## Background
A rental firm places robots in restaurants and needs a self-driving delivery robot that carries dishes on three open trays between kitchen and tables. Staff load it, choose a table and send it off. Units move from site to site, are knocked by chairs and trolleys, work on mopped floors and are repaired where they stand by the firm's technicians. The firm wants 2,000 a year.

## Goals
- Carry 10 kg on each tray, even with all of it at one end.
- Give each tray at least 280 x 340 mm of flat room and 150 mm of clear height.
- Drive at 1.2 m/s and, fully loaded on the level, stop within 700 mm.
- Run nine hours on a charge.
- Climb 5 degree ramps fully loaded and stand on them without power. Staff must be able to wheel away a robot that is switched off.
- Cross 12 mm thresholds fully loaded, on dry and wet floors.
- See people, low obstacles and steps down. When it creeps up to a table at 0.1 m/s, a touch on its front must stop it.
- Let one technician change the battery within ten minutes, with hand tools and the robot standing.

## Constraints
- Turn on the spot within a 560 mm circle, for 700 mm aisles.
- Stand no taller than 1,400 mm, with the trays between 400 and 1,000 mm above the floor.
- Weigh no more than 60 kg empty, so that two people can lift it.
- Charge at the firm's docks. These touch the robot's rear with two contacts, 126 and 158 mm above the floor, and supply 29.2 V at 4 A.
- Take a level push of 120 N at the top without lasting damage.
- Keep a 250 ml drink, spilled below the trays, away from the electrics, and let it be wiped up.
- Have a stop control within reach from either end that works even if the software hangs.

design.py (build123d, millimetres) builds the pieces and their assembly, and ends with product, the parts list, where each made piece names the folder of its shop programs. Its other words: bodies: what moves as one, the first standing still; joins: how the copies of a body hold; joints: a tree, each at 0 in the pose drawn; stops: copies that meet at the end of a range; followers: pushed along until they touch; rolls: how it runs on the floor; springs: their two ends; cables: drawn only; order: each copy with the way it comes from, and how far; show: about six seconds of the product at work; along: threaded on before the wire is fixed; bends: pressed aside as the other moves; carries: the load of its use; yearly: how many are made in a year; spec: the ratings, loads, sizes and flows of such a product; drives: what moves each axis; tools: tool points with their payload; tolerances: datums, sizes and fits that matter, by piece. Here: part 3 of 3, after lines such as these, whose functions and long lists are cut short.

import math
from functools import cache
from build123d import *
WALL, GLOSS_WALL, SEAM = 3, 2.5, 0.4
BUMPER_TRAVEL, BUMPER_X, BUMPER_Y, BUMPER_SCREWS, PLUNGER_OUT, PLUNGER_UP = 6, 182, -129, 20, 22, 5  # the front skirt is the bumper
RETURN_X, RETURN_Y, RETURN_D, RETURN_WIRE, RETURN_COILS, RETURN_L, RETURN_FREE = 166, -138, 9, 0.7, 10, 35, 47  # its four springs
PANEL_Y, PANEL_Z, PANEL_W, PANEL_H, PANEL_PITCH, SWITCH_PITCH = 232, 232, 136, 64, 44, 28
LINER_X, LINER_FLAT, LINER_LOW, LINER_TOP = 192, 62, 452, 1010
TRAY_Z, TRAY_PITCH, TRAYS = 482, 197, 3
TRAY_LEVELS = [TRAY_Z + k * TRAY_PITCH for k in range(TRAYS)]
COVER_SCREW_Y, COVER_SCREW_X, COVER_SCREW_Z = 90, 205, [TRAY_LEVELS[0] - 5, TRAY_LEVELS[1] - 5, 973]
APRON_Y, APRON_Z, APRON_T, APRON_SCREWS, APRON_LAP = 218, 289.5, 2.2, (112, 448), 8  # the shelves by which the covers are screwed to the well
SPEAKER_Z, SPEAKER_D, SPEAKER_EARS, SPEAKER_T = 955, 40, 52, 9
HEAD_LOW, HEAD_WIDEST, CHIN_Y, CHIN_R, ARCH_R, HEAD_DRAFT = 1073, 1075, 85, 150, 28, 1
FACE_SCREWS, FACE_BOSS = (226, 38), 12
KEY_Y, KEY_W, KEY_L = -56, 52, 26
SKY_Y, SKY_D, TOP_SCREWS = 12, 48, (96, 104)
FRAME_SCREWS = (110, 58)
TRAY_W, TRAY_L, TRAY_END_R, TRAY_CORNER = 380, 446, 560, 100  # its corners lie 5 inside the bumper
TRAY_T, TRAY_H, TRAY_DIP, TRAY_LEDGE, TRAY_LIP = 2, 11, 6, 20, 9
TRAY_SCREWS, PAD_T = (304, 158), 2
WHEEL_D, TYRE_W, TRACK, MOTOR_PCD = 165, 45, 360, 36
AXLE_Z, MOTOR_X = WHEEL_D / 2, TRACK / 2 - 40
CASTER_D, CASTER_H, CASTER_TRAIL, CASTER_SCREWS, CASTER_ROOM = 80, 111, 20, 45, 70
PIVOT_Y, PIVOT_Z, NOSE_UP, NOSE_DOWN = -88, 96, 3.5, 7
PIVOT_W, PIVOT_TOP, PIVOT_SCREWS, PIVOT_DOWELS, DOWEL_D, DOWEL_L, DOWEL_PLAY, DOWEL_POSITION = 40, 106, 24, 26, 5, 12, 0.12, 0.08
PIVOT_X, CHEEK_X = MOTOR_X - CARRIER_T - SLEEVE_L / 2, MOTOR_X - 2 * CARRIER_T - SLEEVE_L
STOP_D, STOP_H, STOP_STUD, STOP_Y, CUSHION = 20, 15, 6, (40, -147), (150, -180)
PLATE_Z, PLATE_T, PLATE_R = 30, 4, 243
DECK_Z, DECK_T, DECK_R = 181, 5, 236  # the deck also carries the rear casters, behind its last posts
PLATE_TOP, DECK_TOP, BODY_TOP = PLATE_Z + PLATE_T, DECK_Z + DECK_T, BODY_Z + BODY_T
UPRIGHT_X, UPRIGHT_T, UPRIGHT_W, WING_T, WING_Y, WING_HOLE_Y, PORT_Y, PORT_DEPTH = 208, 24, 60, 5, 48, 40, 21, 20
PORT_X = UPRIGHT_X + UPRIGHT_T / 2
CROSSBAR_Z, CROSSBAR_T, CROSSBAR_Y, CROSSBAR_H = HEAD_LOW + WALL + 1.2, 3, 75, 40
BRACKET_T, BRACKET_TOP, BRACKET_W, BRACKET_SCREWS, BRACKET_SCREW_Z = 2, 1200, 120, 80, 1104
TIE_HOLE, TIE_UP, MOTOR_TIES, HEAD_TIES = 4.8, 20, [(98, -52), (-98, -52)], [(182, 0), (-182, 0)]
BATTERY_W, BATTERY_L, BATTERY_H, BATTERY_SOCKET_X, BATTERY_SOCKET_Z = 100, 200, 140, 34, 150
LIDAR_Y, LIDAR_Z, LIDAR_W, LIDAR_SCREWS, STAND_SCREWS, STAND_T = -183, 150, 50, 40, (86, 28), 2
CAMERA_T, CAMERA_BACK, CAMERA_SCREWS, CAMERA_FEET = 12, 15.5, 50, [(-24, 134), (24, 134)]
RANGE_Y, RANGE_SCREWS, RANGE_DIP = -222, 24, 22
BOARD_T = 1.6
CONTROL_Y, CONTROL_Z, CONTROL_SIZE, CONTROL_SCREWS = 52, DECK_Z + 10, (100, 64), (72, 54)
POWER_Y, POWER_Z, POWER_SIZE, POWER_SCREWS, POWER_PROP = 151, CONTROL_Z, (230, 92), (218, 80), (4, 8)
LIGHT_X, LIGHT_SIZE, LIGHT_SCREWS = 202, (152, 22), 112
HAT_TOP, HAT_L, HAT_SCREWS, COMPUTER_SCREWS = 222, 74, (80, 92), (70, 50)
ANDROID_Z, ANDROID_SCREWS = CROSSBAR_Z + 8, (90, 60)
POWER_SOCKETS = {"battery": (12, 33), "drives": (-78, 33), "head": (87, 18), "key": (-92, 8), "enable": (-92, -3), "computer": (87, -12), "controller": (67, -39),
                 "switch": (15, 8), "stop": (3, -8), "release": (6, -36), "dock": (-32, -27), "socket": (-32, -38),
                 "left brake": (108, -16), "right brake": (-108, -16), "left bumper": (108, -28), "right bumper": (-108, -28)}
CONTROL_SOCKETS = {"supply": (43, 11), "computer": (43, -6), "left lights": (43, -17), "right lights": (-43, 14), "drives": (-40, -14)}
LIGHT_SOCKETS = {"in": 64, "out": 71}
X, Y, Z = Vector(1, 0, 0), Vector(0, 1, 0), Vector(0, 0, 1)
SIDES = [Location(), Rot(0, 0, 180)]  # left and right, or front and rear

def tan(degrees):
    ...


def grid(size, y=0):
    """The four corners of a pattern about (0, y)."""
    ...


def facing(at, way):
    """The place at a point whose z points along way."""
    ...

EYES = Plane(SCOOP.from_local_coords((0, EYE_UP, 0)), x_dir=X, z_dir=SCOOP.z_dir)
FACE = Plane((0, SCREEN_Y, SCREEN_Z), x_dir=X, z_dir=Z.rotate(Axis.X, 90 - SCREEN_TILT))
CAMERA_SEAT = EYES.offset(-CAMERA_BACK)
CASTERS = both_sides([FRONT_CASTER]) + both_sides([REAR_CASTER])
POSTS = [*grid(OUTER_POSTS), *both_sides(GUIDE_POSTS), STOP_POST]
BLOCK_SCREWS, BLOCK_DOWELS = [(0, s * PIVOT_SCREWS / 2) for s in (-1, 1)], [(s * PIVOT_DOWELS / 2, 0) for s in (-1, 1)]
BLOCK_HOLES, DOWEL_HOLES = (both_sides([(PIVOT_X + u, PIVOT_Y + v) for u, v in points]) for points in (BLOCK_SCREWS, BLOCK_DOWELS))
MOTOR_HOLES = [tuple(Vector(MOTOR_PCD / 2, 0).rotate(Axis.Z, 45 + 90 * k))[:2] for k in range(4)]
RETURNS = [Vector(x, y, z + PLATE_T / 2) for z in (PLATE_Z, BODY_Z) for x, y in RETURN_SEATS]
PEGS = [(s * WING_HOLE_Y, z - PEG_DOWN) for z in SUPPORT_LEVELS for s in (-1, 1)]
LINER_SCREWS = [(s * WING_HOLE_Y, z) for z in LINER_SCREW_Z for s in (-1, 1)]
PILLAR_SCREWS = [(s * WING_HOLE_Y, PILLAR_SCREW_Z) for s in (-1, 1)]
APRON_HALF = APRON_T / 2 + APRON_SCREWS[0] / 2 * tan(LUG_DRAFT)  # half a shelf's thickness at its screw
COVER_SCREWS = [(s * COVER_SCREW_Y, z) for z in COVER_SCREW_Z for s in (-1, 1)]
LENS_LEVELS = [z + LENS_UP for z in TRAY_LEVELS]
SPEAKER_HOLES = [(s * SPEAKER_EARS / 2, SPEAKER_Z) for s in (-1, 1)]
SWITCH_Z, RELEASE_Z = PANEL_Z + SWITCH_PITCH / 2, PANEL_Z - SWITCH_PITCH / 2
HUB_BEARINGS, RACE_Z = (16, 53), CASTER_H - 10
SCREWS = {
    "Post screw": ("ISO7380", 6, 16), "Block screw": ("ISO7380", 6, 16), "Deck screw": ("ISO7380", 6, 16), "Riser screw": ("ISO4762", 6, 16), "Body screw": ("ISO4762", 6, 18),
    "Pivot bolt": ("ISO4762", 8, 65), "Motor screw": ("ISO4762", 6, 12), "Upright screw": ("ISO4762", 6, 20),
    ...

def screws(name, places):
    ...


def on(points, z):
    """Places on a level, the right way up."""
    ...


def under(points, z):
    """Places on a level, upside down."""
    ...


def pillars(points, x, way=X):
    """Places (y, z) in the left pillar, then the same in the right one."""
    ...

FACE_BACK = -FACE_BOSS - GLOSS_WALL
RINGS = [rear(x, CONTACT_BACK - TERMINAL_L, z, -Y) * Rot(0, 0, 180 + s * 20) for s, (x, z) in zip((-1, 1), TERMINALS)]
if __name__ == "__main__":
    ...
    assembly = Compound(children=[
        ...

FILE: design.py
        *screws("Speaker screw", pillars(SPEAKER_HOLES, LINER_X + WALL + SPEAKER_T)),  # Speaker screw
        *screws("Liner screw", pillars(LINER_SCREWS, UPRIGHT_X + WING_T)),  # Liner screw
        *screws("Peg screw", pillars(PEGS, UPRIGHT_X + WING_T)),  # Peg screw
        *screws("Cover screw", pillars(COVER_SCREWS, COVER_SCREW_X, -X)),  # Cover screw
        *screws("Pillar screw", pillars(PILLAR_SCREWS, UPRIGHT_X, -X)),  # Pillar screw
        *screws("Apron screw", under(grid(APRON_SCREWS), APRON_Z - APRON_HALF)),  # Apron screw
        *screws("Tray screw", [p for z in TRAY_LEVELS for p in on(grid(TRAY_SCREWS), z - TRAY_DIP)]),  # Tray screw
        *screws("Leg screw", [end * facing((s * BRACKET_SCREWS / 2, -CROSSBAR_Y - BRACKET_T, BRACKET_SCREW_Z), -Y) for end in SIDES for s in (-1, 1)]),  # Leg screw
        *screws("Top screw", under(grid(TOP_SCREWS), BRACKET_TOP - BRACKET_T)),  # Top screw
        *screws("Front face screw", [FACE.location * p for p in under(grid(FACE_SCREWS), FACE_BACK - BRACKET_T)]),  # Front face screw
        *screws("Rear face screw", [SIDES[1] * FACE.location * p for p in under(grid(FACE_SCREWS), FACE_BACK)]),  # Rear face screw
        *screws("Head screw", [end * p for end in SIDES for p in under([(s * FRAME_SCREWS[0], -FRAME_SCREWS[1]) for s in (-1, 1)], HEAD_LOW + FRAME_SCREWS[1] * tan(HEAD_DRAFT))]),  # Head screw
    ])


# ================================================================ the product
WHITE, BLACK, GLOSS = "#f1efea paint", "#1e1e1f plastic", "#060607 paint"
STEEL, THIN_STEEL, ALLOY = "mild steel S235", "steel DC01", "aluminium 6061-T6"
MADE = {
    "Front skirt": ("ABS", WHITE), "Rear skirt": ("ABS", WHITE), "Side cover": ("ABS", WHITE), "Sensor window": ("PC", "#c8c9c8 plastic"),
    "Liner": ("ABS", BLACK), "Well": ("ABS", BLACK), "Hatch": ("ABS", BLACK), "Head frame": ("ABS", BLACK), "Contact block": ("PC-ABS V0", BLACK),
    "Front face": ("PC", GLOSS), "Rear face": ("ABS", GLOSS), "Head top": ("ABS", GLOSS), "Lens": ("PC", "#ffb81e plastic"),
    "Tray": ("aluminium 5052-H32", "#242425 paint"), "Tray support": ("aluminium A380", "#242425 paint"),
    "Tray pad": ("silicone", "#38383a rubber"),
    "Base plate": (STEEL, "zinc steel"), "Caster shelf": (STEEL, "zinc steel"), "Deck": (STEEL, "zinc steel"), "Body plate": (STEEL, "zinc steel"),
    "Left carrier": (STEEL, "zinc steel"), "Right carrier": (STEEL, "zinc steel"), "Gusset": (STEEL, "zinc steel"), "Battery strap": (STEEL, "zinc steel"),
    "Lidar stand": (THIN_STEEL, "zinc steel"), "Camera bracket": (THIN_STEEL, "zinc steel"), "Computer bracket": (THIN_STEEL, "zinc steel"),
    "Head bracket": (THIN_STEEL, "zinc steel"), "Screen bracket": (THIN_STEEL, "zinc steel"), "Crossbar": ("aluminium 5052-H32", "aluminium"),
    "Upright": ("aluminium 6063-T6", "aluminium"), "Deck post": (ALLOY, "aluminium"), "Riser": (ALLOY, "aluminium"),
    "Pivot block": (ALLOY, "aluminium"), "Pivot sleeve": ("stainless steel 303", "stainless steel"), "Bumper spring": ("spring steel", "blackened steel"),
    "Battery pad": ("foam", "black foam"), "Screen gasket": ("foam", "black foam"), "Dock contact": ("brass C260", "nickel"),
    "Power board": ("FR4", "green plastic"), "Control board": ("FR4", "green plastic"), "Light board": ("FR4", "white plastic"),
}
HUB_MOTOR = "6.5-inch brushless hub motor 24 V 5 A 5 Nm with Hall sensors, 4096-count encoder and spring-applied holding brake 4 Nm 24 V 7 W"
CASTER = "swivel castor 80 mm, polyurethane wheel, 60 kg"
WAIST_SEAL = "self-adhesive silicone strip 6 x 0.5"
BUMPER_SWITCH = "plunger microswitch 30 V 1 A, normally closed, 1.2 mm pre-travel, 5.5 mm overtravel"


def unit(name, grams, finish, material, threads=()):
    return {"bought": name, "grams": grams, "finish": finish, "material": material, **({"threads": list(threads)} if threads else {})}


def tapped(points, d, depth):
    return [{"male": False, "d": d, "pitch": {3: 0.5, 6: 1}[d], "from": [x, y, 0], "to": [x, y, depth]} for x, y in points]


def panel_thread(d, male=True):
    return [{"male": male, "d": d, "pitch": 1, "from": [0, 0, 0], "to": [0, 0, -12 if male else 3]}]


BOUGHT = {
    "Hub stator": unit(HUB_MOTOR, 1050, "steel", "steel", tapped(MOTOR_HOLES, 6, 12)),
    "Hub rotor": unit(HUB_MOTOR, 700, "aluminium", "aluminium"),
    "Hub brake": unit(HUB_MOTOR, 380, "blackened steel", "steel"),
    "Brake disc": unit(HUB_MOTOR, 20, "blackened steel", "steel"),
    "Hub bearing": unit(HUB_MOTOR, 45, "steel", "steel"),
    "Tyre": unit(HUB_MOTOR, 360, "black rubber", "rubber"),
    "Caster plate": unit(CASTER, 190, "zinc steel", "steel"),
    "Caster fork": unit(CASTER, 170, "zinc steel", "steel"),
    "Caster wheel": unit(CASTER, 130, "dark grey plastic", "polyurethane"),
    "Bush": unit("flanged polymer plain bearing 12 x 14 x 12", 1, "dark grey plastic", "PA6"),
    "Rubber stop": unit("rubber buffer 20 x 15 with M6 x 6 stud", 9, "black rubber", "rubber", [{"male": True, "d": 6, "pitch": 1, "from": [0, 0, 0], "to": [0, 0, -STOP_STUD]}]),
    "Well seal": unit("self-adhesive closed-cell EPDM foam strip 3 x 2", 1, "black foam", "foam"),
    "Front waist seal": unit(WAIST_SEAL, 3, "dark grey rubber", "silicone"),
    "Rear waist seal": unit(WAIST_SEAL, 3, "dark grey rubber", "silicone"),
    "Sealing washer": unit("bonded EPDM sealing washer M4, 4.1 x 9 x 1", 0.3, "stainless steel", "stainless steel"),
    "Terminal sleeve": unit("brass spacer 4.2 x 8 x 12", 4, "nickel", "brass"),
    "Grommet": unit("rubber grommet for a 32 mm hole", 3, "black rubber", "rubber"),
    "Pillar grommet": unit("rubber grommet for a 15 mm hole in 4 mm sheet", 1, "black rubber", "rubber"),
    "Crossbar grommet": unit("rubber grommet for a 15 mm hole in 3 mm sheet", 1, "black rubber", "rubber"),
    "Motor lead tie": unit("push-mount standoff tie for a 4.8 mm hole in 5 mm sheet", 1, "black plastic", "PA6"),
    "Data lead tie": unit("push-mount standoff tie for a 4.8 mm hole in 3 mm sheet, long", 1, "black plastic", "PA6"),
    "Power lead tie": unit("push-mount standoff tie for a 4.8 mm hole in 3 mm sheet, short", 1, "black plastic", "PA6"),
    "Ring terminal": unit("crimp ring terminal M4, 1.5 mm2", 1, "nickel", "copper"),
    "Battery": unit("LiFePO4 battery pack 25.6 V 20 Ah, 25 A, with BMS protection and thermistor", 5600, "#27508c plastic", "ABS"),
    "Lidar": unit("2D lidar 270 degrees 25 m, 12 V 3 W, Ethernet", 160, "black plastic", "PC", tapped(grid((LIDAR_SCREWS, LIDAR_SCREWS)), 3, 8)),
    "Depth camera": unit("stereo depth camera module, USB 5 V 2 W", 30, "black plastic", "aluminium", tapped([(s * CAMERA_SCREWS / 2, 0) for s in (-1, 1)], 3, 6)),
    "Range sensor": unit("infrared time-of-flight range sensor, 8 x 8 zones, 45 degrees, USB 5 V 0.5 W", 20, "black plastic", "ABS", tapped([(s * RANGE_SCREWS / 2, 0) for s in (-1, 1)], 3, 8)),

    "Ceiling camera": unit("infrared label camera module with its 850 nm LED ring, USB 5 V 2.5 W", 35, "black plastic", "aluminium", tapped([(-11, 0), (11, 0)], 3, 7)),
    "Camera glass": unit("infrared filter glass 48 x 1", 4, "black glass", "glass"),
    "Bumper switch": unit(BUMPER_SWITCH, 7, "black plastic", "PA6"),
    "Bumper plunger": unit(BUMPER_SWITCH, 1, "steel", "steel"),
    "Servo driver": unit("two-channel hub motor servo driver 24 V, 15 A a channel, CAN, with a wired quick-stop input", 420, "black paint", "aluminium"),
    "Navigation computer": unit("fanless navigation computer 12 V 10 W", 380, "dark grey paint", "aluminium", tapped(grid(COMPUTER_SCREWS), 3, 8)),
    "Android computer": unit("Android single-board computer with Wi-Fi and audio amplifier, 12 V 6 W", 110, "green plastic", "FR4"),
    "Touchscreen": unit("7-inch capacitive touchscreen 1024 x 600, 5 V 3 W", 230, "#a9cdf5 plastic", "glass"),
    "Speaker": unit("speaker 40 mm 4 ohm 5 W", 25, "black plastic", "steel"),
    "Stop key": unit("latching stop switch with oval cap, M16, two normally closed contacts, 30 V 2 A", 25, "#d9d3b8 plastic", "PC", panel_thread(16)),
    "Stop button": unit("emergency stop button 22 mm, twist release, two normally closed contacts, 30 V 5 A", 45, "red plastic", "PC", panel_thread(22)),
    "Power switch": unit("latching power switch 16 mm, 36 V 5 A", 20, "stainless steel", "stainless steel", panel_thread(16)),
    "Release switch": unit("latching switch 16 mm, one normally open and one normally closed contact, 36 V 3 A", 20, "stainless steel", "stainless steel", panel_thread(16)),
    "Charge socket": unit("charging socket GX16, keyed, 30 V 7 A", 15, "nickel", "zinc", panel_thread(16)),
    "Panel nut": unit("panel nut M16 x 1", 3, "nickel", "brass", panel_thread(16, male=False)),
    "Button nut": unit("panel nut M22 x 1", 2, "black plastic", "PA6", panel_thread(22, male=False)),
    "Power standoff": {"bought": "STANDOFF M3x10"}, "Control standoff": {"bought": "STANDOFF M3x10"}, "Head standoff": {"bought": "STANDOFF M3x8"},
    "Clinch nut": {"bought": "CLINCH M4"}, "Caster nut": {"bought": "CLINCH M5"}, "Gusset nut": {"bought": "CLINCH M5"},
    "Lock nut": {"bought": "ISO10511 M4"}, "Pivot nut": {"bought": "ISO7040 M8"}, "Dowel": {"bought": f"ISO2338 {DOWEL_D}x{DOWEL_L}"},
    **{name: {"bought": f"{kind} {'' if kind == 'TAPPING' else 'M'}{d}x{length}"} for name, (kind, d, length) in SCREWS.items()},
}
for name in ("Tray screw", "Cover screw", "Head screw"):
    BOUGHT[name]["finish"] = "blackened steel"


def named(name, first, last=None):
    return [f"{name}-{k}" for k in range(first, (last or first) + 1)]


def put(what, way, travel):
    return {"put": [what] if isinstance(what, str) else what, "from": list(way), "travel": travel}


def group(name, first, *steps):
    return {"group": name, "steps": [{"put": [first] if isinstance(first, str) else first}, *steps]}


def caster_steps(k):
    four = (4 * k - 3, 4 * k)
    return [put(named("Caster nut", *four), Z, 10), put([f"Caster {part}-{k}" for part in ("plate", "fork", "wheel")], -Z, 60), put(named("Caster screw", *four), -Z, 20)]


def drive_steps(k, name, out):
    two = (2 * k - 1, 2 * k)
    return [
        group(f"{name} pivot", f"Pivot block-{k}", put(f"Bush-{2 * k - 1}", out, 15), put(f"Bush-{2 * k}", -out, 15), put(f"Pivot sleeve-{k}", out, 50), put(named("Dowel", *two), -Z, 15)),
        group(f"{name} drive", f"{name.title()} carrier-1", put(f"@{name} pivot", -Z, 60), put(f"Pivot bolt-{k}", out, 75), put(f"Pivot nut-{k}", -out, 20),
              put([*(f"{part}-{k}" for part in ("Hub stator", "Hub rotor", "Hub brake", "Brake disc", "Tyre")), *named("Hub bearing", *two)], out, 20),
              put(named("Motor screw", 4 * k - 3, 4 * k), -out, 45), *caster_steps(k)),
        put(f"@{name} drive", Z, 70), put(named("Block screw", *two), -Z, 25),
    ]


def liner_steps(k, name, out):
    three, six = (3 * k - 2, 3 * k), (6 * k - 5, 6 * k)
    return [
        group(f"{name} liner", f"Liner-{k}", put(named("Lens", *three), out, 30), put(named("Light board", *three), out, 25), put(named("Light screw", *six), out, 25),
              put(f"Speaker-{k}", out, 25), put(named("Speaker screw", 2 * k - 1, 2 * k), out, 25)),
        put(f"@{name} liner", Z, 640), put(named("Liner screw", *six), out, 35),
        put(named("Tray support", *three), -out, 30), put(named("Peg screw", *six), out, 35),
    ]


SCREEN_IN = -FACE.z_dir
REAR_IN = SCREEN_IN.rotate(Axis.Z, 180)
ORDER = [
    {"put": ["Base plate-1"]},
    put(named("Rubber stop", 1, 6), Z, 15), put(named("Skirt stud", 3, 4), -Z, 15),
    *(put([f"Bumper switch-{k}", f"Bumper plunger-{k}"], Z, 10) for k in (1, 2)), put(named("Switch screw", 1, 4), Z, 25),
    *drive_steps(1, "left", X), *drive_steps(2, "right", -X),
    put(named("Deck post", 1, len(POSTS)), Z, 10), put(named("Post screw", 1, len(POSTS)), -Z, 25),
    group("left shelf", "Caster shelf-1", *caster_steps(3)), group("right shelf", "Caster shelf-2", *caster_steps(4)),
    group("lidar", "Lidar stand-1", put("Lidar-1", Z, 40), put(named("Sensor screw", 1, 4), -Z, 15)),
    group("computer", "Computer bracket-1", put("Navigation computer-1", Z, 10), put(named("Sensor screw", 7, 10), -Z, 45)),
    group("deck", "Deck-1", put(named("Control standoff", 1, 4) + named("Power standoff", 1, 5), -Z, 15), put(named("Grommet", 1, 2), Z, 10), put(named("Motor lead tie", 1, 2), -Z, 15),
          put(named("Riser", 1, 4), Z, 10), put(named("Riser screw", 1, 4), -Z, 25), put("@left shelf", -Z, 10), put("@right shelf", -Z, 10), put(named("Shelf screw", 1, 8), -Z, 20),
          put("@lidar", -Z, 60), put(named("Bracket screw", 1, 4), -Z, 15)),
    put("@deck", Z, 190), put(named("Deck screw", 1, len(POSTS)), Z, 25),
    put("Power board-1", Z, 10), put(named("Board screw", 1, 5), Z, 30),
    put("Servo driver-1", Z, 10), put(named("Driver screw", 1, 4), Z, 40),
    put("Control board-1", Z, 10), put(named("Board screw", 6, 9), Z, 15), put("@computer", Z, 40), put(named("Bracket screw", 5, 8), Z, 15),
    group("left gusset", "Gusset-1", put(named("Gusset nut", 1, 4), -X, 10)), group("right gusset", "Gusset-2", put(named("Gusset nut", 5, 8), X, 10)),
    group("pillars", "Body plate-1", put(named("Pillar grommet", 1, 2), -Z, 10), put("Range sensor-1", -Z, 10), put(named("Range screw", 1, 2), Z, 15),
          put(named("Skirt stud", 5, 12), Z, 15), put(named("Upright", 1, 2), Z, 10), put(named("Upright screw", 1, 4), -Z, 30),
          put("@left gusset", Z, 10), put("@right gusset", Z, 10), put(named("Gusset screw", 1, 4), X, 30), put(named("Gusset screw", 5, 8), -X, 30)),
    put("@pillars", Z, 50), put(named("Body screw", 1, 4), Z, 30),
    group("well", "Well-1", put("Well seal-1", -Y, 260), put("Well seal-2", Y, 260)),
    put("@well", Z, 820), put(named("Sealing washer", 1, 4), Z, 80), put(named("Well screw", 1, 4), Z, 80),
    *liner_steps(1, "left", X), *liner_steps(2, "right", -X),
    group("crossbar", "Crossbar-1", put(named("Clinch nut", 1, 4), Z, 10), put(named("Clinch nut", 5, 6), Y, 10), put(named("Clinch nut", 7, 8), -Y, 10), put(named("Head standoff", 1, 4), -Z, 15),
          put(named("Crossbar grommet", 1, 2), Z, 10), put(["Data lead tie-1", "Power lead tie-1"], Z, 15), put("Android computer-1", Z, 45), put(named("Board screw", 10, 13), Z, 30)),
    put("@crossbar", Z, 20), put(named("Upright screw", 5, 8), Z, 30),
    group("head top", "Head bracket-1", put("Stop key-1", Z, 30), put("Panel nut-4", -Z, 30), put("Ceiling camera-1", Z, 10), put(named("Sensor screw", 11, 12), -Z, 15),
          put("Head top-1", Z, 60), put(named("Top screw", 1, 4), -Z, 20), put("Camera glass-1", Z, 10)),
    put("@head top", Z, 40), put(named("Leg screw", 1, 2), -Y, 20), put(named("Leg screw", 3, 4), Y, 20),
    put("Side cover-1", X, 270), put(named("Cover screw", 1, 6), -X, 35), put(named("Pillar screw", 1, 2), -X, 35),
    put("Side cover-2", -X, 270), put(named("Cover screw", 7, 12), X, 35), put(named("Pillar screw", 3, 4), X, 35), put(named("Apron screw", 1, 4), -Z, 35),
    group("front of head", "Head frame-1", put("Front face-1", -SCREEN_IN, 30), put("Screen gasket-1", SCREEN_IN, 30), put("Touchscreen-1", SCREEN_IN, 30),
          put("Screen bracket-1", SCREEN_IN, 20), put(named("Front face screw", 1, 4), SCREEN_IN, 25)),
    group("rear of head", "Head frame-2", put("Rear face-1", -REAR_IN, 30), put(named("Rear face screw", 1, 4), REAR_IN, 25)),
    put("@front of head", -Y, 150), put("@rear of head", Y, 150), put(named("Head screw", 1, 4), -Z, 20),
    group("strap", "Battery strap-1", put(named("Clinch nut", 9, 10), -Y, 10), put("Battery pad-1", -Z, 10)),
    put("Battery-1", Y, 350), put("@strap", Y, 200), *({"put": [copy], "path": [[0, 0, 40], [0, 160, 0]]} for copy in named("Strap screw", 1, 2)),
    group("rear skirt", "Rear skirt-1", put("Rear waist seal-1", -Y, 250),
          put(["Charge socket-1", "Stop button-1", "Power switch-1", "Release switch-1"], Y, 65), put([*named("Panel nut", 1, 3), "Button nut-1"], -Y, 45),
          put("Contact block-1", Y, 20), put(named("Dock contact", 1, 2), Y, 10), put(named("Contact screw", 1, 4), Y, 30), put(named("Lock nut", 1, 4), -Y, 15),
          put(named("Terminal screw", 1, 2), Y, 30), put(named("Terminal sleeve", 1, 2), -Y, 30), put(named("Ring terminal", 1, 2), -Y, 15), put(named("Lock nut", 5, 6), -Y, 15)),
    put("@rear skirt", Y, 270), put(named("Skirt screw", 1, 2), Y, 20),
    group("camera", "Camera bracket-1", put("Depth camera-1", EYES.z_dir, 15), put(named("Sensor screw", 5, 6), -EYES.z_dir, 20)),
    group("front skirt", "Front skirt-1", put("Front waist seal-1", Y, 250), put("Sensor window-1", Y, 20), put("@camera", Y, 240), put(named("Camera screw", 1, 2), Y, 20)),
    put(named("Bumper spring", 1, 4), -Y, 50), put("@front skirt", -Y, 260), put(named("Skirt stud", 1, 2), -Z, 15),
    put("Hatch-1", Z, 20),
    *(step for k in range(1, TRAYS + 1) for step in ({"put": [f"Tray-{k}"], "path": [[0, 0, 60], [0, -480, 0]]}, put(named("Tray screw", 4 * k - 3, 4 * k), Z, 20), put(f"Tray pad-{k}", Z, 10))),
]


def lead(d, colour, corners, starts_on="chassis"):
    """A cable along straight runs, bent round each corner at a little over three diameters."""
    points = [Vector(p) for p in corners]
    ways = [(b - a).normalized() for a, b in zip(points, points[1:])]
    through = [(points[0], ways[0])]
    for corner, before, after in zip(points[1:], ways, ways[1:]):
        reach = 3.2 * d * tan(before.get_angle(after) / 2)
        through += [(corner - before * reach, before), (corner + after * reach, after)]
    through.append((points[-1], ways[-1]))
    return {"d": d, "finish": f"{colour} rubber", "through": [[starts_on if k < 2 else "chassis", list(p), list(way)] for k, (p, way) in enumerate(through)]}


def from_power(socket, z):
    """A lead's first run: straight up from its socket on the power board."""
    x, y = POWER_SOCKETS[socket]
    return [(x, POWER_Y + y, POWER_Z + BOARD_T), (x, POWER_Y + y, z)]


def from_control(socket, x):
    """A lead's first run: level, out of its socket at the control board's edge."""
    u, v = CONTROL_SOCKETS[socket]
    return [(u, CONTROL_Y + v, CONTROL_Z + 4), (x, CONTROL_Y + v, CONTROL_Z + 4)]


def from_battery(s, x, y):
    """A lead's first runs: level, out of its socket in the battery's end and between the caster shelves, to a point under the deck's notch."""
    return [(s * u, v, BATTERY_SOCKET_Z) for u, v in ((BATTERY_SOCKET_X, BATTERY_L / 2 - 2), (BATTERY_SOCKET_X, 150), (x, y))]


def light_socket(s, level, socket, x):
    return (s * x, s * LIGHT_SOCKETS[socket], LENS_LEVELS[level])


COMPUTER_FRONT, COMPUTER_REAR, HEAD_LEADS = CONTROL_Y - HAT_L / 2, CONTROL_Y + HAT_L / 2, CROSSBAR_Z + CROSSBAR_T + TIE_UP
LIGHT_BACK, CAMERA_END = LIGHT_X + BOARD_T, CAMERA_SEAT.from_local_coords((35, 0, CAMERA_T / 2))
# Rails.   25.6 V, 25 A: battery -> XT60 -> main fuse on the power board.
#          25.6 V drives, 10 A rated and 20 A peak: channel A's relay, then channel B's -> XT60 -> servo driver -> one lead to each hub motor (phases, Hall sensors, encoder).
#          Channel A first charges the driver's capacitors through a small relay, 22 ohms and a resettable fuse; the controller gives up after 0.5 s.
#          25.6 V brakes, 0.6 A: 1.5 A fuse -> channel A's small relay -> channel B's transistor -> one lead to each hub's brake.
#          12 V base, 2.5 A, 2 A used: converter on the power board -> navigation computer (which feeds the lidar), tray lights through the control board.
#          12 V head, 2.5 A, 1.6 A used: a second converter -> Android computer, with its screen, camera and speakers.
#          5 V, 0.5 A, 0.1 A used: regulator on the power board -> control board, whose own gives 3.3 V. USB 5 V from the computers feeds the cameras, range sensor and screen.
#          29.2 V, 4 A charge: dock contacts or socket -> fuse and blocking diode on the power board -> battery. No two voltages share a family of plugs.
# Stop.    Two channels, each with its own loop through the stop button and the stop key, its own watchdog and its own relay; either alone cuts the drives and drops the brakes.
#          Loop A also passes both bumper switches, and ends at the driver's quick-stop input, which starts the braking with none of the robot's firmware between:
#          1.2 m/s2, so 1.0 s and 600 mm from 1.2 m/s. A watchdog drops its relay 1.1 s after its loop opens or the controller's heartbeat stands; the computers stay on.
#          The controller's enable line drops both at once. Releasing a stop starts nothing: the controller first arms each channel alone, and reads that the drive rail stays dead.
#          Lidar, depth camera and range sensor keep the stopping distance clear; the bumper serves the last creep up to a table, at 0.1 m/s (4 mm to rest).
#          While it is pressed the robot stands, until staff clear the way or pull it back.
# Brakes.  Stopped, parked, switched off or flat, springs clamp them: 2 x 4 Nm against the 5.6 Nm of the loaded robot on a 5 degree ramp, where they also end a quick stop.
#          The release switch lifts them, switched off too, and opens both loops; the robot then wheels freely, with about 15 N, and nothing heats.
#          The robot shuts down with a twentieth of its charge left, which lifts them for 90 minutes; the charger lifts them too.
# Signals. Control board: CAN to the servo driver, a serial line to the navigation computer, both loops' and the drive rail's state, two heartbeats, the enable line,
#          the line that asks to lift the brakes, and three light channels up each pillar, chained from board to board. There is no fan.
# The boards' firmware and the navigation software are no part of this design
CABLES = [
    lead(8, "red", [*from_power("battery", 260), (64, 214, 260), *from_battery(1, 64, 214)[::-1]]),
    lead(3, "grey", [*from_battery(-1, 64, 208), (-64, 208, 244), (-20, COMPUTER_REAR, 244)]),
    lead(7, "red", [*from_power("drives", 246), (-60, -20, 246), (-60, -20, DECK_TOP + 31)]),
    lead(3, "yellow", [*from_power("enable", 207), (-88, -30, 207), (-66, -30, 207)]),
    *(lead(7, "black", [(s * MOTOR_X, 0, AXLE_Z), (s * 86, 0, AXLE_Z), (x, 0, DECK_Z - TIE_UP), (x, -82, DECK_Z - TIE_UP), (x, -82, 244), (s * 52, -82, 244), (s * 52, -82, DECK_TOP + 31)], body)
      for s, body, (x, _) in zip((1, -1), ("left carrier", "right carrier"), MOTOR_TIES)),
    *(lead(3, "orange", [(s * MOTOR_X, 0, AXLE_Z - 5.3), (s * 78, 0, AXLE_Z - 5.3), (s * 84, 0, 140), (s * 111, -84, 140), (s * 111, -84, 218), *from_power(f"{side} brake", 218)[::-1]], f"{side} carrier")
      for s, side in ((1, "left"), (-1, "right"))),
    lead(4, "red", [*from_power("computer", 244), (30, COMPUTER_REAR, 244)]),
    lead(4.5, "red", [*from_power("controller", 218), *from_control("supply", 84)[::-1]]),
    lead(3, "grey", [*from_control("computer", 70), (70, 46, 236), (50, 46, 236)]),
    lead(3, "grey", [*from_control("drives", -82), (-82, -50, CONTROL_Z + 4), (-66, -50, CONTROL_Z + 4)]),
    *(lead(2.5, "black", [*from_power(name, 212), (s * 110, -76, 212), (s * 110, -76, 150), (s * 150, BUMPER_Y, 150), (s * BUMPER_X, BUMPER_Y, 150), (s * BUMPER_X, BUMPER_Y, PLATE_TOP + 10)])
      for s, name in ((1, "left bumper"), (-1, "right bumper"))),
    lead(4, "grey", [(0, LIDAR_Y + LIDAR_W / 2, 165), (0, -132, 165), (-108, -91, 165), (-108, -91, 258), (-20, -20, 258), (-20, COMPUTER_FRONT, 240)]),
    lead(3.5, "grey", [CAMERA_END, CAMERA_END + X * 20, (108, -91, 165), (108, -91, 258), (20, -20, 258), (20, COMPUTER_FRONT, 240)], "bumper"),
    lead(3, "grey", [(0, RANGE_Y + 14, 256), (0, -20, 256), (0, COMPUTER_FRONT, 240)]),
    *(lead(2.5, "yellow", [(x + s * 2.5, y, z) for x, y, z in (*from_power("stop", PANEL_Z), (0, PANEL_Y - 36, PANEL_Z))]) for s in (-1, 1)),
    *(lead(4, colour, [*from_power(name, z), (PANEL_PITCH, PANEL_Y - 28, z)]) for name, colour, z in (("switch", "red", SWITCH_Z), ("release", "orange", RELEASE_Z))),
    lead(4, "red", [*from_power("socket", PANEL_Z), (-PANEL_PITCH, PANEL_Y - 20, PANEL_Z)]),
    *(lead(3.5, colour, [(eye * Pos(18, 0, 2)).position, bend, (bend.X, y, bend.Z), (bend.X, y, z), *((u + pole, v, h) for u, v, h in from_power("dock", z)[::-1])])
      for colour, eye, pole, y, z in zip(("black", "red"), RINGS, (-2.5, 2.5), (204, 212), (220, 225)) for bend in [(eye * Pos(30, 0, 2)).position]),
    lead(5, "red", [*from_power("head", 226), (150, 20, 226), (PORT_X, 0, 226), (PORT_X, 0, HEAD_LEADS), (50, 0, HEAD_LEADS)]),
    lead(3.5, "yellow", [*from_power("key", 224), (-162, 20, 224), (-PORT_X, 3.5, 224), (-PORT_X, 3.5, HEAD_LEADS), (-120, 3.5, HEAD_LEADS), (-70, -10, 1120), (0, KEY_Y, 1135), (0, KEY_Y, BRACKET_TOP - 22)]),
    lead(5, "blue", [(-50, 30, 236), (-110, 30, 236), (-PORT_X, -3, 236), (-PORT_X, -3, HEAD_LEADS), (-50, -3, HEAD_LEADS)]),
    *(lead(3.5, "white", [*from_control(name, s * 102), (s * 102, 50, 290), (s * 150, s * 84, 290), (s * 213, s * 84, 290), (s * 221, s * 64, 345), light_socket(s, 0, "in", 221), light_socket(s, 0, "in", LIGHT_BACK)])
      for s, name in ((1, "left lights"), (-1, "right lights"))),
    *(lead(3.5, "white", [light_socket(s, k, "out", LIGHT_BACK), light_socket(s, k, "out", 220), light_socket(s, k + 1, "in", 221), light_socket(s, k + 1, "in", LIGHT_BACK)]) for s in (1, -1) for k in range(TRAYS - 1)),
    lead(3, "grey", [FACE.from_local_coords((0, 0, FACE_BACK)), FACE.from_local_coords((0, 0, -45)), (20, -10, 1146), (20, -10, ANDROID_Z + 20)]),
    lead(3, "grey", [(15, SKY_Y, BRACKET_TOP + 6), (74, SKY_Y, BRACKET_TOP + 6), (74, 12, HEAD_LEADS), (50, 12, HEAD_LEADS)]),
    *(lead(2.5, "black", [(s * 50, -s * 16, HEAD_LEADS), (s * 201, -s * 56, HEAD_LEADS), (s * 201, -s * 56, SPEAKER_Z + 20), (s * 201, -s * 14, SPEAKER_Z + 14)]) for s in (1, -1)),
]

DRIVE_SIDES = [(1, "left", 1), (2, "right", -1)]
CASTER_NAMES = ["front left", "front right", "rear left", "rear right"]
CASTER_SEATS = ["Left carrier-1", "Right carrier-1", "Caster shelf-1", "Caster shelf-2"]

product = {
    "name": "Restaurant delivery robot with three trays",
    "yearly": 2000,
    "pieces": {**{name: {"folder": name.lower().replace(" ", "_"), "material": material, "finish": finish} for name, (material, finish) in MADE.items()}, **BOUGHT},
    "bodies": {
        "chassis": ["Base plate-1"],
        "bumper": ["Front skirt-1", "Front waist seal-1", "Sensor window-1", "Camera bracket-1", "Depth camera-1", *named("Camera screw", 1, 2), *named("Sensor screw", 5, 6)],
        **{f"{side} plunger": [f"Bumper plunger-{k}"] for k, side, s in DRIVE_SIDES},
        **{f"{side} carrier": [CASTER_SEATS[k - 1], *(f"{name}-{k}" for name in ("Hub stator", "Hub brake", "Pivot bolt", "Pivot nut", "Pivot sleeve", "Caster plate")),
                               *(copy for name in ("Motor screw", "Caster nut", "Caster screw") for copy in named(name, 4 * k - 3, 4 * k))] for k, side, s in DRIVE_SIDES},
        **{f"{side} rotor": [f"Hub rotor-{k}", f"Brake disc-{k}", f"Tyre-{k}", *named("Hub bearing", 2 * k - 1, 2 * k)] for k, side, s in DRIVE_SIDES},
        **{f"{name} fork": [f"Caster fork-{k}"] for k, name in enumerate(CASTER_NAMES, 1)},
        **{f"{name} roller": [f"Caster wheel-{k}"] for k, name in enumerate(CASTER_NAMES, 1)},
    },
    "joins": [
        *([f"{name}-{k}", f"Pivot block-{(k + 1) // 2}", "press"] for name in ("Bush", "Dowel") for k in range(1, 5)),
        *([f"Motor lead tie-{k}", "Deck-1", "snap"] for k in (1, 2)), ["Data lead tie-1", "Crossbar-1", "snap"], ["Power lead tie-1", "Crossbar-1", "snap"],
        *([f"Caster nut-{k}", CASTER_SEATS[(k - 1) // 4], "press"] for k in range(1, 17)),
        *([f"Gusset nut-{k}", f"Gusset-{(k + 3) // 4}", "press"] for k in range(1, 9)),
        *([copy, "Battery strap-1", "press"] for copy in named("Clinch nut", 9, 10)),
        *([copy, "Deck-1", "press"] for copy in named("Control standoff", 1, 4) + named("Power standoff", 1, 5)),
        *([copy, "Crossbar-1", "press"] for copy in named("Head standoff", 1, 4) + named("Clinch nut", 1, 8)),
        ["Sensor window-1", "Front skirt-1", "glue"], ["Camera glass-1", "Head top-1", "glue"],
        ["Hatch-1", "Well-1", "rests"],  # its plugs keep it in place, and it lifts out by its notch
        ["Battery pad-1", "Battery strap-1", "glue"], ["Screen gasket-1", "Front face-1", "glue"], *([copy, "Well-1", "glue"] for copy in named("Well seal", 1, 2)),  # self-adhesive foam
        ["Front waist seal-1", "Front skirt-1", "glue"], ["Rear waist seal-1", "Rear skirt-1", "glue"],
        *([f"Tray pad-{k}", f"Tray-{k}", "rests"] for k in range(1, TRAYS + 1)),
    ],
    "joints": [
        *({"name": f"{side} suspension", "type": "hinge", "on": "chassis", "moves": f"{side} carrier", "at": [s * PIVOT_X, PIVOT_Y, PIVOT_Z], "axis": [1, 0, 0], "range": [-NOSE_UP, NOSE_DOWN]}
          for k, side, s in DRIVE_SIDES),
        *({"name": f"{side} wheel", "type": "hinge", "on": f"{side} carrier", "moves": f"{side} rotor", "at": [s * TRACK / 2, 0, AXLE_Z], "axis": [1, 0, 0]} for k, side, s in DRIVE_SIDES),
        *({"name": f"{name} swivel", "type": "hinge", "on": body, "moves": f"{name} fork", "at": [x, y, RACE_Z], "axis": [0, 0, 1]}
          for name, (x, y), body in zip(CASTER_NAMES, CASTERS, ("left carrier", "right carrier", "chassis", "chassis"))),
        *({"name": f"{name} roll", "type": "hinge", "on": f"{name} fork", "moves": f"{name} roller", "at": [x, y + CASTER_TRAIL, CASTER_D / 2], "axis": [1, 0, 0]} for name, (x, y) in zip(CASTER_NAMES, CASTERS)),
        {"name": "bumper", "type": "slide", "on": "chassis", "moves": "bumper", "at": [0, RETURN_Y, PLATE_Z], "axis": [0, 1, 0], "range": [0, BUMPER_TRAVEL]},
        *({"name": f"{side} plunger", "type": "slide", "on": "chassis", "moves": f"{side} plunger", "at": [s * BUMPER_X, BUMPER_Y, PLATE_TOP + PLUNGER_UP], "axis": [0, 1, 0], "range": [0, BUMPER_TRAVEL]}
          for k, side, s in DRIVE_SIDES),
    ],
    "stops": [
        *({"joint": f"{side} suspension", "at": at, "between": [CASTER_SEATS[k - 1], f"Rubber stop-{2 * k - behind}"]} for k, side, s in DRIVE_SIDES for at, behind in ((-NOSE_UP, 1), (NOSE_DOWN, 0))),
        *({"joint": "bumper", "at": at, "between": ["Front skirt-1", copy]} for at, copy in ((0, "Skirt stud-2"), (BUMPER_TRAVEL, "Base plate-1"))),
    ],
    "followers": [{"joint": f"{side} plunger", "between": [f"Bumper plunger-{k}", "Front skirt-1"], "toward": -1} for k, side, s in DRIVE_SIDES],
    "springs": [{"copy": f"Bumper spring-{k}", "from": ["chassis", list(seat)], "to": ["bumper", list(seat - Y * RETURN_L)]} for k, seat in enumerate(RETURNS, 1)],
    "bends": [[copy, "Front skirt-1"] for copy in named("Rubber stop", 5, 6)],  # they cushion the end of the bumper's stroke
    "drives": [{"joint": f"{side} wheel", "by": [f"Hub stator-{k}", f"Hub rotor-{k}"], "rated": 5, "peak": 10, "speed": 1080, "brake": True} for k, side, s in DRIVE_SIDES],
    "rolls": {"along": [0, -1, 0], "wheels": [*([f"{side} wheel", f"Tyre-{k}"] for k, side, s in DRIVE_SIDES), *([f"{name} roll", f"Caster wheel-{k}"] for k, name in enumerate(CASTER_NAMES, 1))]},
    "tools": [{"on": f"Tray-{k}", "at": [0, 0, z], "payload_kg": 10} for k, z in enumerate(TRAY_LEVELS, 1)],
    "carries": [{"on": [f"Tray-{k}"], "newtons": 100} for k in range(1, TRAYS + 1)],
    "tolerances": {name: {"features": [{"at": [x, y, PLATE_T / 2], "position": DOWEL_POSITION} for x, y in points]} for name, points in (("Base plate", DOWEL_HOLES), ("Pivot block", BLOCK_DOWELS))},
    "cables": CABLES,
    "order": ORDER,
    "show": [
        {"move": {"roll": 700}, "seconds": 2.4},
        {"light": True, "seconds": 1.2},
        {"move": {"roll": 640, **{f"{name} swivel": 180 for name in CASTER_NAMES}}, "seconds": 0.8},
        {"move": {"roll": 0}, "seconds": 1.6},
    ],
    "spec": {
        "size": [500, 503, 1230], "grams": 50000, "volts": 25.6, "watts": 54, "run_hours": 9,
        "loads": [  # a tray's whole load at its end; a push at the head that would tip the loaded robot
            {"on": f"Tray-{TRAYS}", "newtons": 100, "way": [0, 0, -1], "at": [0, 40 - TRAY_L / 2, TRAY_LEVELS[-1] - TRAY_DIP]},
            *({"on": "Crossbar-1", "newtons": 120, "way": way, "at": [0, 0, CROSSBAR_Z]} for way in ([1, 0, 0], [0, 1, 0])),
        ],
    },
}
